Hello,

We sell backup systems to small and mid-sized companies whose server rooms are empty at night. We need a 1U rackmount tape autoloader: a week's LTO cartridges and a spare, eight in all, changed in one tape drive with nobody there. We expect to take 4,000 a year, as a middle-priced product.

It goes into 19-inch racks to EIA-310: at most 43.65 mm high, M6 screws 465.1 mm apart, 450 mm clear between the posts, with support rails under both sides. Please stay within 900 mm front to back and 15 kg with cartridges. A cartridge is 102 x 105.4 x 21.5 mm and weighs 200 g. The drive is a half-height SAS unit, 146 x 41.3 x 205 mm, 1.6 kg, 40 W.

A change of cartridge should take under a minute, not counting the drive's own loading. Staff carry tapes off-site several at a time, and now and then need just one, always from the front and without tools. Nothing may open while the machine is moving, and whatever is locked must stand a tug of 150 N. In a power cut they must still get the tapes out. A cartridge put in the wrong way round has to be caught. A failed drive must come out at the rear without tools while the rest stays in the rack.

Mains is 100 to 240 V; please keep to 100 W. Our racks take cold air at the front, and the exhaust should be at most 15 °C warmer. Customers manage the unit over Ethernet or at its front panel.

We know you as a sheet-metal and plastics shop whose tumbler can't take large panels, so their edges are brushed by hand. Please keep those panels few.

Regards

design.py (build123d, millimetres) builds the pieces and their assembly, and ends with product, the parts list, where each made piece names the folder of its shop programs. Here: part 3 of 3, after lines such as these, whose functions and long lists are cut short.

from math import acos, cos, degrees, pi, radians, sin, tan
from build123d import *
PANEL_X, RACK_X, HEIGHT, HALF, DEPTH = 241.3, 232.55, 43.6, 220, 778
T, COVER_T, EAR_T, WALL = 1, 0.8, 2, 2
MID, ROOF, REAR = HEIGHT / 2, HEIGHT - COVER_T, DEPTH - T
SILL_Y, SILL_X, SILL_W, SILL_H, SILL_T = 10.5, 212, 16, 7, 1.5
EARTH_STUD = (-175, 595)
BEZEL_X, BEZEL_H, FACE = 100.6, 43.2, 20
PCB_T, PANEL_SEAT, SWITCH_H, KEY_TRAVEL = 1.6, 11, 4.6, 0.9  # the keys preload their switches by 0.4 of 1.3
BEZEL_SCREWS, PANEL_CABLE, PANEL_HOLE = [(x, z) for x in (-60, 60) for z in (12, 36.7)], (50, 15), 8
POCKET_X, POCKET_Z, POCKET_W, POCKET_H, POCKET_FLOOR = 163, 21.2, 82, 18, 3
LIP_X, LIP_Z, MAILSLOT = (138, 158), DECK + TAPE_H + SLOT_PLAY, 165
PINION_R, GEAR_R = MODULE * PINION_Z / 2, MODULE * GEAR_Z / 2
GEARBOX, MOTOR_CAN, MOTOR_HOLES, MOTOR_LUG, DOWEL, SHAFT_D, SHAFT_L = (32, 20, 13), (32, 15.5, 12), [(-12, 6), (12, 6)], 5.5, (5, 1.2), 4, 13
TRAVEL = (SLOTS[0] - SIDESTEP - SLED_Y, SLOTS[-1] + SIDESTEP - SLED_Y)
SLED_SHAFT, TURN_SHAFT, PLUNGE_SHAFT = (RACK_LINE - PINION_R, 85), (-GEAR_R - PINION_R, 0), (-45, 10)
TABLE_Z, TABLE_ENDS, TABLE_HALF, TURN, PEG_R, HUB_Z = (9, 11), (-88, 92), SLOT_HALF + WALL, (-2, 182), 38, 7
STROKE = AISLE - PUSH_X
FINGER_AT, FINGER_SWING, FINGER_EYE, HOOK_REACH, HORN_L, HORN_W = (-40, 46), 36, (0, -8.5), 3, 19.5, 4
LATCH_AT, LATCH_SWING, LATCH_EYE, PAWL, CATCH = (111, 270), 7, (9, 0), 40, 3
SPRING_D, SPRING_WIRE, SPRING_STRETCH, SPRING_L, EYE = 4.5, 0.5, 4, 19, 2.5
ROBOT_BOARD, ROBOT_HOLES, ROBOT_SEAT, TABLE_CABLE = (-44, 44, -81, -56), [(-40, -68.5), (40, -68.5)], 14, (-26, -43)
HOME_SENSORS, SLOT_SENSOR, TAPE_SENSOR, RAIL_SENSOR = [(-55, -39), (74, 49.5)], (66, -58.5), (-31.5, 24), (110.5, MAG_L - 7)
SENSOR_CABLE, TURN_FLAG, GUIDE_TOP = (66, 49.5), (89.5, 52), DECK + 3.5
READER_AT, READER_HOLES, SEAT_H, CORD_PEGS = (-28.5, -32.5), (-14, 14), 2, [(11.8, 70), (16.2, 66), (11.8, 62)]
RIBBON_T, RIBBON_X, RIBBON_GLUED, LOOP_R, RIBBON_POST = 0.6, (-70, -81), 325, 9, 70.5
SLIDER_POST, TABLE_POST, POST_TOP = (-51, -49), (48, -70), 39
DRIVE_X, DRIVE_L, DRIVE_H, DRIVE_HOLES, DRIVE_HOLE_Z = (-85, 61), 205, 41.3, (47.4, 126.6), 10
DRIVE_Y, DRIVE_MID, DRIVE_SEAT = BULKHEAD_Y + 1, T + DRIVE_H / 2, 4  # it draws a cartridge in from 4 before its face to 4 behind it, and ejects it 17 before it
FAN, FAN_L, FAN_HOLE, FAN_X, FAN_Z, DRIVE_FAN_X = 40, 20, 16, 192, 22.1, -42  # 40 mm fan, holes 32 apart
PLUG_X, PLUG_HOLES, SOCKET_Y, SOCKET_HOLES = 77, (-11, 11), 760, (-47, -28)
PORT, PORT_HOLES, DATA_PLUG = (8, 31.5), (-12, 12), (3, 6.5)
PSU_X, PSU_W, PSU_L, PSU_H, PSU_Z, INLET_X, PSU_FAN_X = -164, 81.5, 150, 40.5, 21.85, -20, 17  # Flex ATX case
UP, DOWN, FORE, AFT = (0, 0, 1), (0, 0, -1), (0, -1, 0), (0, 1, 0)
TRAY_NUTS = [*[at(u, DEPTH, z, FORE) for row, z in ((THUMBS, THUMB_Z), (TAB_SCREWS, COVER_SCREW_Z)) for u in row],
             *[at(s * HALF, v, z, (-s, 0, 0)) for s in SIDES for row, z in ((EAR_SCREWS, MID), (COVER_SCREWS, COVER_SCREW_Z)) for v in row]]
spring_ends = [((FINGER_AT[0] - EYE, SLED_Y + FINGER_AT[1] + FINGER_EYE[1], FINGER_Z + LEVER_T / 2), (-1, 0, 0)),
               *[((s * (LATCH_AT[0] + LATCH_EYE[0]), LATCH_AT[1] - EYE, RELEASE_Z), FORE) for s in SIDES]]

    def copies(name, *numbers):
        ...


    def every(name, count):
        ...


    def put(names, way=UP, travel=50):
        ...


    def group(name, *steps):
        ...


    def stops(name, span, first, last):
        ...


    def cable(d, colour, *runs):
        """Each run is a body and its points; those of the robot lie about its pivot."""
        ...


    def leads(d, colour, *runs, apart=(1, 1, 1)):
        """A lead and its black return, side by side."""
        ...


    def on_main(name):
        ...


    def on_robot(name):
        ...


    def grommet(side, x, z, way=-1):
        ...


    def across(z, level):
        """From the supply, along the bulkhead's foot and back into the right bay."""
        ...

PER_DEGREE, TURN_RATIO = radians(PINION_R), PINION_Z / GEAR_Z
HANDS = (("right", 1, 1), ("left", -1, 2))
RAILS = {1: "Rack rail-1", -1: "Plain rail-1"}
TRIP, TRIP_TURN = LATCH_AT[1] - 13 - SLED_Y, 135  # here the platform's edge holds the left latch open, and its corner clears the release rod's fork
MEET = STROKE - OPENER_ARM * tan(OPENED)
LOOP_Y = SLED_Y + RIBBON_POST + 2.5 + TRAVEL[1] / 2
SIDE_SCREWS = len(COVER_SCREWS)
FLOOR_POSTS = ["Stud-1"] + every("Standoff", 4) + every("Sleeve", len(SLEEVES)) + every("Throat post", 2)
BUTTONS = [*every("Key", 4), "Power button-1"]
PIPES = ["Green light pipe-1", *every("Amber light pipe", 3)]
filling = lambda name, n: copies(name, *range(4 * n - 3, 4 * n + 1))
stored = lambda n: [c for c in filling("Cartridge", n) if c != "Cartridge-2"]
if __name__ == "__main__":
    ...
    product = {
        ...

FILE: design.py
        "stops": [
            *stops("travel", TRAVEL, ["Sled-1", RAILS[1]], ["Sled-1", RAILS[1]]),
            *stops("turn", TURN, ["Platform-1", "Sled-1"], ["Platform-1", "Sled-1"]),
            *stops("plunge", (0, STROKE), ["Slider-1", "Platform-1"], ["Slider-1", "Platform-1"]),
            *stops("grip", (0, FINGER_SWING), ["Finger-1", "Slider-1"], ["Finger-1", "Slider-1"]),
            *[stop for side, s, n in HANDS for stop in stops(f"{side} latch", (0, LATCH_SWING), [f"Latch-{n}", RAILS[s]], [f"Latch-{n}", RAILS[s]])],
            *[{"joint": f"{side} magazine", "at": 0, "between": [f"{side.title()} magazine-1", RAILS[s]]} for side, s, n in HANDS],
            *[stop for n, name in enumerate(BUTTONS, 1) for stop in stops(f"key {n}", (0, KEY_TRAVEL), [name, "Bezel-1"], [name, f"Switch plunger-{n}"])],
            *[{"joint": f"switch {n}", "at": KEY_TRAVEL, "between": [f"Switch plunger-{n}", f"Tact switch-{n}"]} for n in range(1, 6)]],
        "couples": [
            {"follows": "travel", "drive": "travel motor", "ratio": -PER_DEGREE, "between": [RAILS[1], "Pinion-1"]},
            {"follows": "turn", "drive": "turn motor", "ratio": TURN_RATIO, "between": ["Sled-1", "Pinion-2"]},
            {"follows": "plunge", "drive": "plunge motor", "ratio": PER_DEGREE, "between": ["Platform-1", "Pinion-3"]}],
        "followers": [{"joint": f"{side} latch", "between": [f"Latch-{n}", f"Release rod-{n}", "Platform-1"], "toward": -1} for side, s, n in HANDS]
                     + [{"joint": f"switch {n}", "between": [f"Switch plunger-{n}", name], "toward": -1} for n, name in enumerate(BUTTONS, 1)],
        "bends": [["Detent-2", "Cartridge-2"]],
        "springs": [{"copy": f"Spring-{n}", "from": [lever, end], "to": [base, tuple(Vector(end) + Vector(way) * SPRING_L)]}
                    for n, ((end, way), lever, base) in enumerate(zip(spring_ends, ("finger", "right latch", "left latch"), ("slider", "frame", "frame")), 1)],
        "cables": [
            # The power button is a soft key: the supply runs while it is plugged in, and the controller switches drive and fans off
            cable(2, "green", ("frame", (EARTH_STUD[0], REAR - PSU_L, 10), (EARTH_STUD[0], REAR - PSU_L - 8, 10), (EARTH_STUD[0], EARTH_STUD[1] + 9, 2.5), (EARTH_STUD[0], EARTH_STUD[1] + 3.5, 2.2))),
            *[lead for colour, z, level, high in (("yellow", -2.5, 4.5, 24), ("red", 0.5, 7.7, 30)) for lead in (  # 12 V and 5 V, to the drive through the controller's fuses
                *leads(1.8, colour, ("frame", *across(z, level), (137, 580, high), *on_main("supply")[::-1])),
                *leads(1.8, colour, ("frame", *on_main("drive power"), (110, 670, high + 4), (PLUG_X, SOCKET_Y - 32, high), (PLUG_X, SOCKET_Y - 22, high))))],
            *leads(1.5, "grey", ("frame", *on_main("drive"), (96, 724, 24), (PLUG_X, SOCKET_Y - 28, 17), (PLUG_X, SOCKET_Y - 22, 17))),  # RS-422 and the drive fan's tacho
            *leads(1.2, "red", ("frame", *on_main("fan"), (172, 738, 28), (FAN_X - 12, REAR - FAN_L - 6, 39), (FAN_X - 12, REAR - FAN_L, 39))),
            *leads(1.5, "grey", ("frame", *on_main("panel"), (139, 620, 32), *grommet(1, 3, 1), (124, 530, 18), (110, 538, 15), (109, 539, 4), (103, 535, 3.6), (103, 530, 3.6),
                              (103, 30, 3.6), (103, 26, 3.6), (103, 22.5, 7), (102.5, 19.5, 10), (100, 15, 10), (94, SILL_Y, 6), (88, SILL_Y, 6), (62, SILL_Y, 6), (55, 8, 11),
                              *[(PANEL_CABLE[0], y, PANEL_CABLE[1]) for y in (3, 1, PCB_T - PANEL_SEAT)])),
            *leads(RIBBON_T, "white", ("frame", *on_main("robot"), (122, 620, 28), *grommet(1, -3, 1), (120, 540, 17), (106, 542.5, 14), (100, 542.5, 14), (92, 543, 11.5), (86, 543, 11.5),
                                       (-58, 543, 11.5), (-62, 543, 11.5), (-68, 543, 9), (RIBBON_X[0], 543, 4.5), *[(RIBBON_X[0], y, 2.7) for y in (541, 538, 529)],
                                       *[(x, y, T + RIBBON_T / 2) for x, row in zip(RIBBON_X, ((524, 520, RIBBON_GLUED + 4, RIBBON_GLUED), (RIBBON_GLUED, RIBBON_GLUED + 4, LOOP_Y - 4, LOOP_Y))) for y in row],
                                       (RIBBON_X[1], LOOP_Y + LOOP_R, T + LOOP_R), *[(RIBBON_X[1], y, T + 2 * LOOP_R + 0.5) for y in (LOOP_Y, LOOP_Y - 4)]),
                  ("sled", *[(RIBBON_X[1], RIBBON_POST + y, T + 2 * LOOP_R + z) for y, z in ((3, 0.6), (-1, 0.6), (-2.5, -2), (-2.5, -10))], (-74, 70, 5.6), (-68, 72, 5.6), (8, 75, 5.6), (13, 74, 5.6),
                   (14.4, 70, 5.6), (13.6, 66, 5.6), (14.4, 62, 5.6), (14, GEAR_R - 10, 5.6), (44, 18, 5.6), (45, 10, 5.6)),
                  ("platform", (8, -47, 5.6), (-17, -47, 5.6), (*TABLE_CABLE, 8), (*TABLE_CABLE, 12), (-26, -51, 14), (-25, -54.5, 19), (-22, -57, 25), *on_robot("link")), apart=(1.5, 0, 0)),
            *leads(1, "blue", ("sled", (SLED_SHAFT[0] - GEARBOX[1] / 2, 92, 25), (66, 92, 25), (58, 88, 10), (48, 84, 5.6), (40, 82, 5.6), (20, 64, 5.6), (16.5, 59, 5.6), (16.5, 56, 5.6), (16.5, GEAR_R - 10, 5.6),
                               (46.5, 18, 5.6), (47.5, 10, 5.6)),
                  ("platform", (9.5, -49, 5.6), (-17, -49, 5.6), (-23.5, -43, 8), (-23.5, -43, 12), (-23.5, -51, 14), (-23, -55, 20), (-16, -58, 27), *on_robot("travel"))),
            *leads(1, "blue", ("platform", (TURN_SHAFT[0], -48, 24), (TURN_SHAFT[0], -53, 24), (-55, -59, 26), *on_robot("turn"))),
            # The slider's ribbon stands on edge and rolls between its two posts
            *[lead for start in (((PLUNGE_SHAFT[0], -38, 31), (PLUNGE_SHAFT[0], -42, 31)), ((READER_AT[0], -43, 32), (READER_AT[0], -46, 32)),
                                 ((-24.5, TAPE_SENSOR[1], 28), (-24.5, TAPE_SENSOR[1], 31), (-29, 10, 37.5), (-29, -40, 37.5)))
              for lead in leads(1, "blue", ("slider", *start, *[(SLIDER_POST[0] + x, SLIDER_POST[1] - 2, 35) for x in (3, -3)], (-63, -60, 35), *[(x, TABLE_POST[1] + 2.2, 35) for x in (-54, -50)]),
                                ("platform", *[(TABLE_POST[0] + x, TABLE_POST[1] + 2.2, 35) for x in (-6, -2)], (46, -63, 31), (30, -60, 28), *on_robot("slider")), apart=(0, 0, 2))],
            cable(1, "black", ("platform", (-48, -42, 16), (-48, -45, 16), (-30, -50, 14), (-28.5, -54, 16), (-27, -55, 21), (0, -64, 28), *on_robot("sensors"))),
            cable(1, "black", ("platform", (71, SENSOR_CABLE[1], 14.5), (68, SENSOR_CABLE[1], 14.5), (*SENSOR_CABLE, 11), (*SENSOR_CABLE, 9), (67.5, 47.5, 8.2), (69, 45.5, 8.2), (82, 0, 8.2), (59, -54, 8.2),
                              (57, -56.5, 8.2), (56, -58.5, 11), (56, -58.5, 15), (40, -58, 27), (16, -59, 28), *on_robot("sensors"))),
            cable(1, "black", ("platform", (SLOT_SENSOR[0] - 3, SLOT_SENSOR[1], 23), (58, SLOT_SENSOR[1], 23), (40, -59, 28), (16, -60, 29), *on_robot("sensors"))),
            *[cable(1.5, "black", ("frame", *on_main("sensors"), (150, 620, 28), *grommet(1, 0, 3), *way,
                                   *[(s * x, RAIL_SENSOR[1] + y, 14) for x, y in ((112, 36), (106, 14), (106, 7), (108, 5), (115, 5), (117, 3))]))
              for s, way in ((1, []), (-1, [(120, 541, 19), *[(x, 544, 14) for x in (106, 100, -100, -106)]]))],
            *[lead for colour, x, z in (("yellow", 52, 18.7), ("red", 48, 21.5), ("grey", 44, 24))  # 12 V, 5 V and the controller's link
              for lead in leads(1.5, colour, ("drive", (PLUG_X - 7, 763, z), (PLUG_X - 12, 763, z), (57, 763, z), (x, DRIVE_Y + DRIVE_L + 5, z), (x, DRIVE_Y + DRIVE_L, z)))],
            {"d": 3, "finish": "black plastic", "through": [["drive", (x, 761, z), way] for x, z, way in (  # SAS, bent to 4 d
                (DATA_PLUG[0] + 21, DATA_PLUG[1], (1, 0, 0)), (DATA_PLUG[0] + 33.5, DATA_PLUG[1] + 12.5, UP), (DATA_PLUG[0] + 21, PORT[1], (-1, 0, 0)), (PORT[0] + 8, PORT[1], (-1, 0, 0)))]},
            *leads(1.2, "red", ("drive", (PLUG_X - 7, 766, 23), (PLUG_X - 12, 766, 23), (57, 766, 23), (44, 767, 19), (38, 767, 19), (DRIVE_FAN_X + 26, 767, 19), (DRIVE_FAN_X + FAN / 2, 767, 19)))],
        "order": [
            put("Base tray-1"), put(FLOOR_POSTS, DOWN, 20), put(["Sill-1", "Bulkhead-1"]),
            *[put(f"Tray nut-{n}", tuple(Plane(place).z_dir), 10) for n, place in enumerate(TRAY_NUTS, 1)],
            put([*every("Grommet", 2), "Panel grommet-1"], FORE, 10), put("Earth lug-1"), put("Nut-1"),
            put(every("Cover pin", 2), FORE, 10),
            *[step for side, s, n in HANDS for step in (
                group(f"{side} ear", put(f"Rack ear-{n}"), put(f"Rack screw-{n}", FORE), put(f"Ear cap-{n}", FORE), put(copies("Cap screw", 2 * n - 1, 2 * n), AFT, 15)),
                put(f"@{side} ear", (s, 0, 0)), put(copies("Ear screw", 2 * n - 1, 2 * n), (s, 0, 0), 10))],
            group("panel", put("Panel board-1"), put("Display-1", FORE), *[put([f"Tact switch-{n}", f"Switch plunger-{n}"], FORE) for n in range(1, 6)]),
            group("bezel", put("Bezel-1"), put(["Window-1", *PIPES, *BUTTONS], AFT), put("@panel", AFT), put(every("Panel screw", 4), AFT)),
            put("@bezel", FORE), put(every("Bezel screw", 4), AFT, 15),
            *[group(f"motor {n}", put([f"Motor-{n}", f"Motor shaft-{n}"]), put(f"Pinion-{n}", DOWN, 15)) for n in (1, 2, 3)],
            group("slider", put("Slider-1"), put("Finger-1"), put("Pivot washer-2"), put("Pivot screw-2"), put("Spring-1"),
                  put(["Barcode reader-1", "Sensor-3"]), put([*every("Reader screw", 2), "Sensor screw-4"])),
            group("picker", put("Platform-1"), put([*every("Sensor", 2), "Slot sensor-1", "Robot board-1"]), put([*every("Sensor screw", 3), *every("Robot board screw", 2)]),
                  put("@slider"), put(every("Guide rod", 2), (1, 0, 0), 190), put(every("Rod clip", 4), UP, 10)),
            put("Sled-1"), put(list(RAILS.values())), put(every("Rail screw", 10)), put("@picker"), put("Pivot washer-1"), put("Pivot screw-1"),
            *[put(f"@motor {n}") for n in (1, 2, 3)], put(every("Motor screw", 6)),
            {"put": every("Release rod", 2), "path": [[0, -245, 0], [0, 0, 50]]},
            put(every("Latch", 2)), put(copies("Pivot washer", 3, 4)), put(copies("Pivot screw", 3, 4)), put(copies("Spring", 2, 3)),
            put(copies("Sensor", 4, 5)), put(copies("Sensor screw", 5, 6)),
            put("Power supply-1"), put(every("Supply screw", 4), AFT, 10), put("Fan-1"), put(filling("Fan screw", 1), AFT, 15),
            group("controller", put("Controller board-1"), put(["Network jack-1", "USB socket-1"])), {"put": ["@controller"], "path": [[0, -3, 0], [0, 0, 50]]},
            put(every("Controller screw", 4)), put("Drive socket-1"), put(every("Socket screw", 2)),
            put("Throat-1"), put(every("Throat screw", 2)),  # over the harnesses that cross the aisle
            *[step for side, s, n in HANDS for step in (
                group(f"{side} magazine", put(f"{side.title()} magazine-1"), put(filling("Detent", n) + filling("Slot insert", n)), put(f"{side.title()} front-1"),
                      put(copies("Front screw", 2 * n - 1, 2 * n)), put(stored(n), (-s, 0, 0), 115)),
                put(f"@{side} magazine"))],
            {"put": ["Cartridge-2"], "path": [[2, 0, 0], [0, 0, 50]]}, {"put": ["Top cover-1"], "path": [[0, 5, 0], [0, 0, 50]]}, put(every("Tab screw", 3), AFT, 10),
            *[put(every("Cover screw", n * SIDE_SCREWS)[-SIDE_SCREWS:], (s, 0, 0), 10) for side, s, n in HANDS],
            group("plate", put("Drive plate-1"), put([*every("Finger strip", 2), "Drive plug-1", "Host port-1", "Fan-2"], FORE), put(every("Plate screw", 8)[4:] + filling("Fan screw", 2), AFT, 15),
                  *[put([f"Ferrule-{n}", f"Thumb screw-{n}"], AFT, 10) for n in (1, 2)]),
            *[group(f"rail {n}", put(f"Drive rail-{n}"), put(copies("Drive nut", 2 * n - 1, 2 * n), FORE, 10)) for n in (1, 2)],
            group("drive", put("Tape drive-1"), put("@rail 1", (-1, 0, 0)), put("@rail 2", (1, 0, 0)), put("Drive grommet-1", (1, 0, 0), 10),
                  put(copies("Drive screw", 1, 2), (-1, 0, 0), 10), put(copies("Drive screw", 3, 4), (1, 0, 0), 10), put("Data plug-1", AFT), put("@plate", AFT),
                  put(every("Plate screw", 4), AFT, 15)),
            put("@drive", AFT, 240)],
        "show": [
            {"light": True, "seconds": 0.4}, {"move": {"key 2": KEY_TRAVEL}, "seconds": 0.2},
            {"move": {"key 2": 0, "turn motor": 90 / TURN_RATIO}, "seconds": 0.7},
            {"move": {"travel motor": -TRAVEL[1] / PER_DEGREE}, "seconds": 0.9},
            *[{"move": {"plunge motor": plunge / PER_DEGREE, "grip": grip}, "seconds": seconds}  # the throat's pin swings the finger
              for plunge, grip, seconds in ((MEET, 0, 0.7), (STROKE, FINGER_SWING - 1, 0.3), (MEET, 0, 0.3), (0, 0, 0.5))],
            {"move": {"travel motor": -(TRIP + 40) / PER_DEGREE}, "seconds": 0.4}, {"move": {"turn motor": TRIP_TURN / TURN_RATIO}, "seconds": 0.4},
            {"move": {"travel motor": -TRIP / PER_DEGREE}, "seconds": 0.3},
            {"move": {"left magazine": MAILSLOT}, "seconds": 1.1}, {"move": {"left magazine": 0}, "seconds": 1.1}],
        "part_of": "19 inch rack",  # it lies on the rack's shelf rails; the ears only keep it in
        "spec": {
            "size": [2 * PANEL_X, 812, HEIGHT], "grams": 13100, "volts": 230, "watts": 80,  # mass and power at most
            "work": [{"drive": "plunge motor", "by": "motor", "out": "plunge", "travel": STROKE, "newtons": 13, "rated": 150}],
            "loads": [{"on": "Left front-1", "newtons": 150, "way": FORE, "at": (-POCKET_X, -FACE + WALL, POCKET_Z + POCKET_H / 2)}],
            "mates": [["Rack ear-1", "rack 19 1U"], ["Power supply-1", "C14"], ["Network jack-1", "RJ45 jack"], ["Fan-1", "fan 40"]],
            "swap": {"pull": AFT, "grip": "Drive plate-1", "release": "thumb screw 1", "tools": False, "undo": every("Thumb screw", 2)},
            "air": {"in": FORE, "watts": 80, "rise": 15}}}
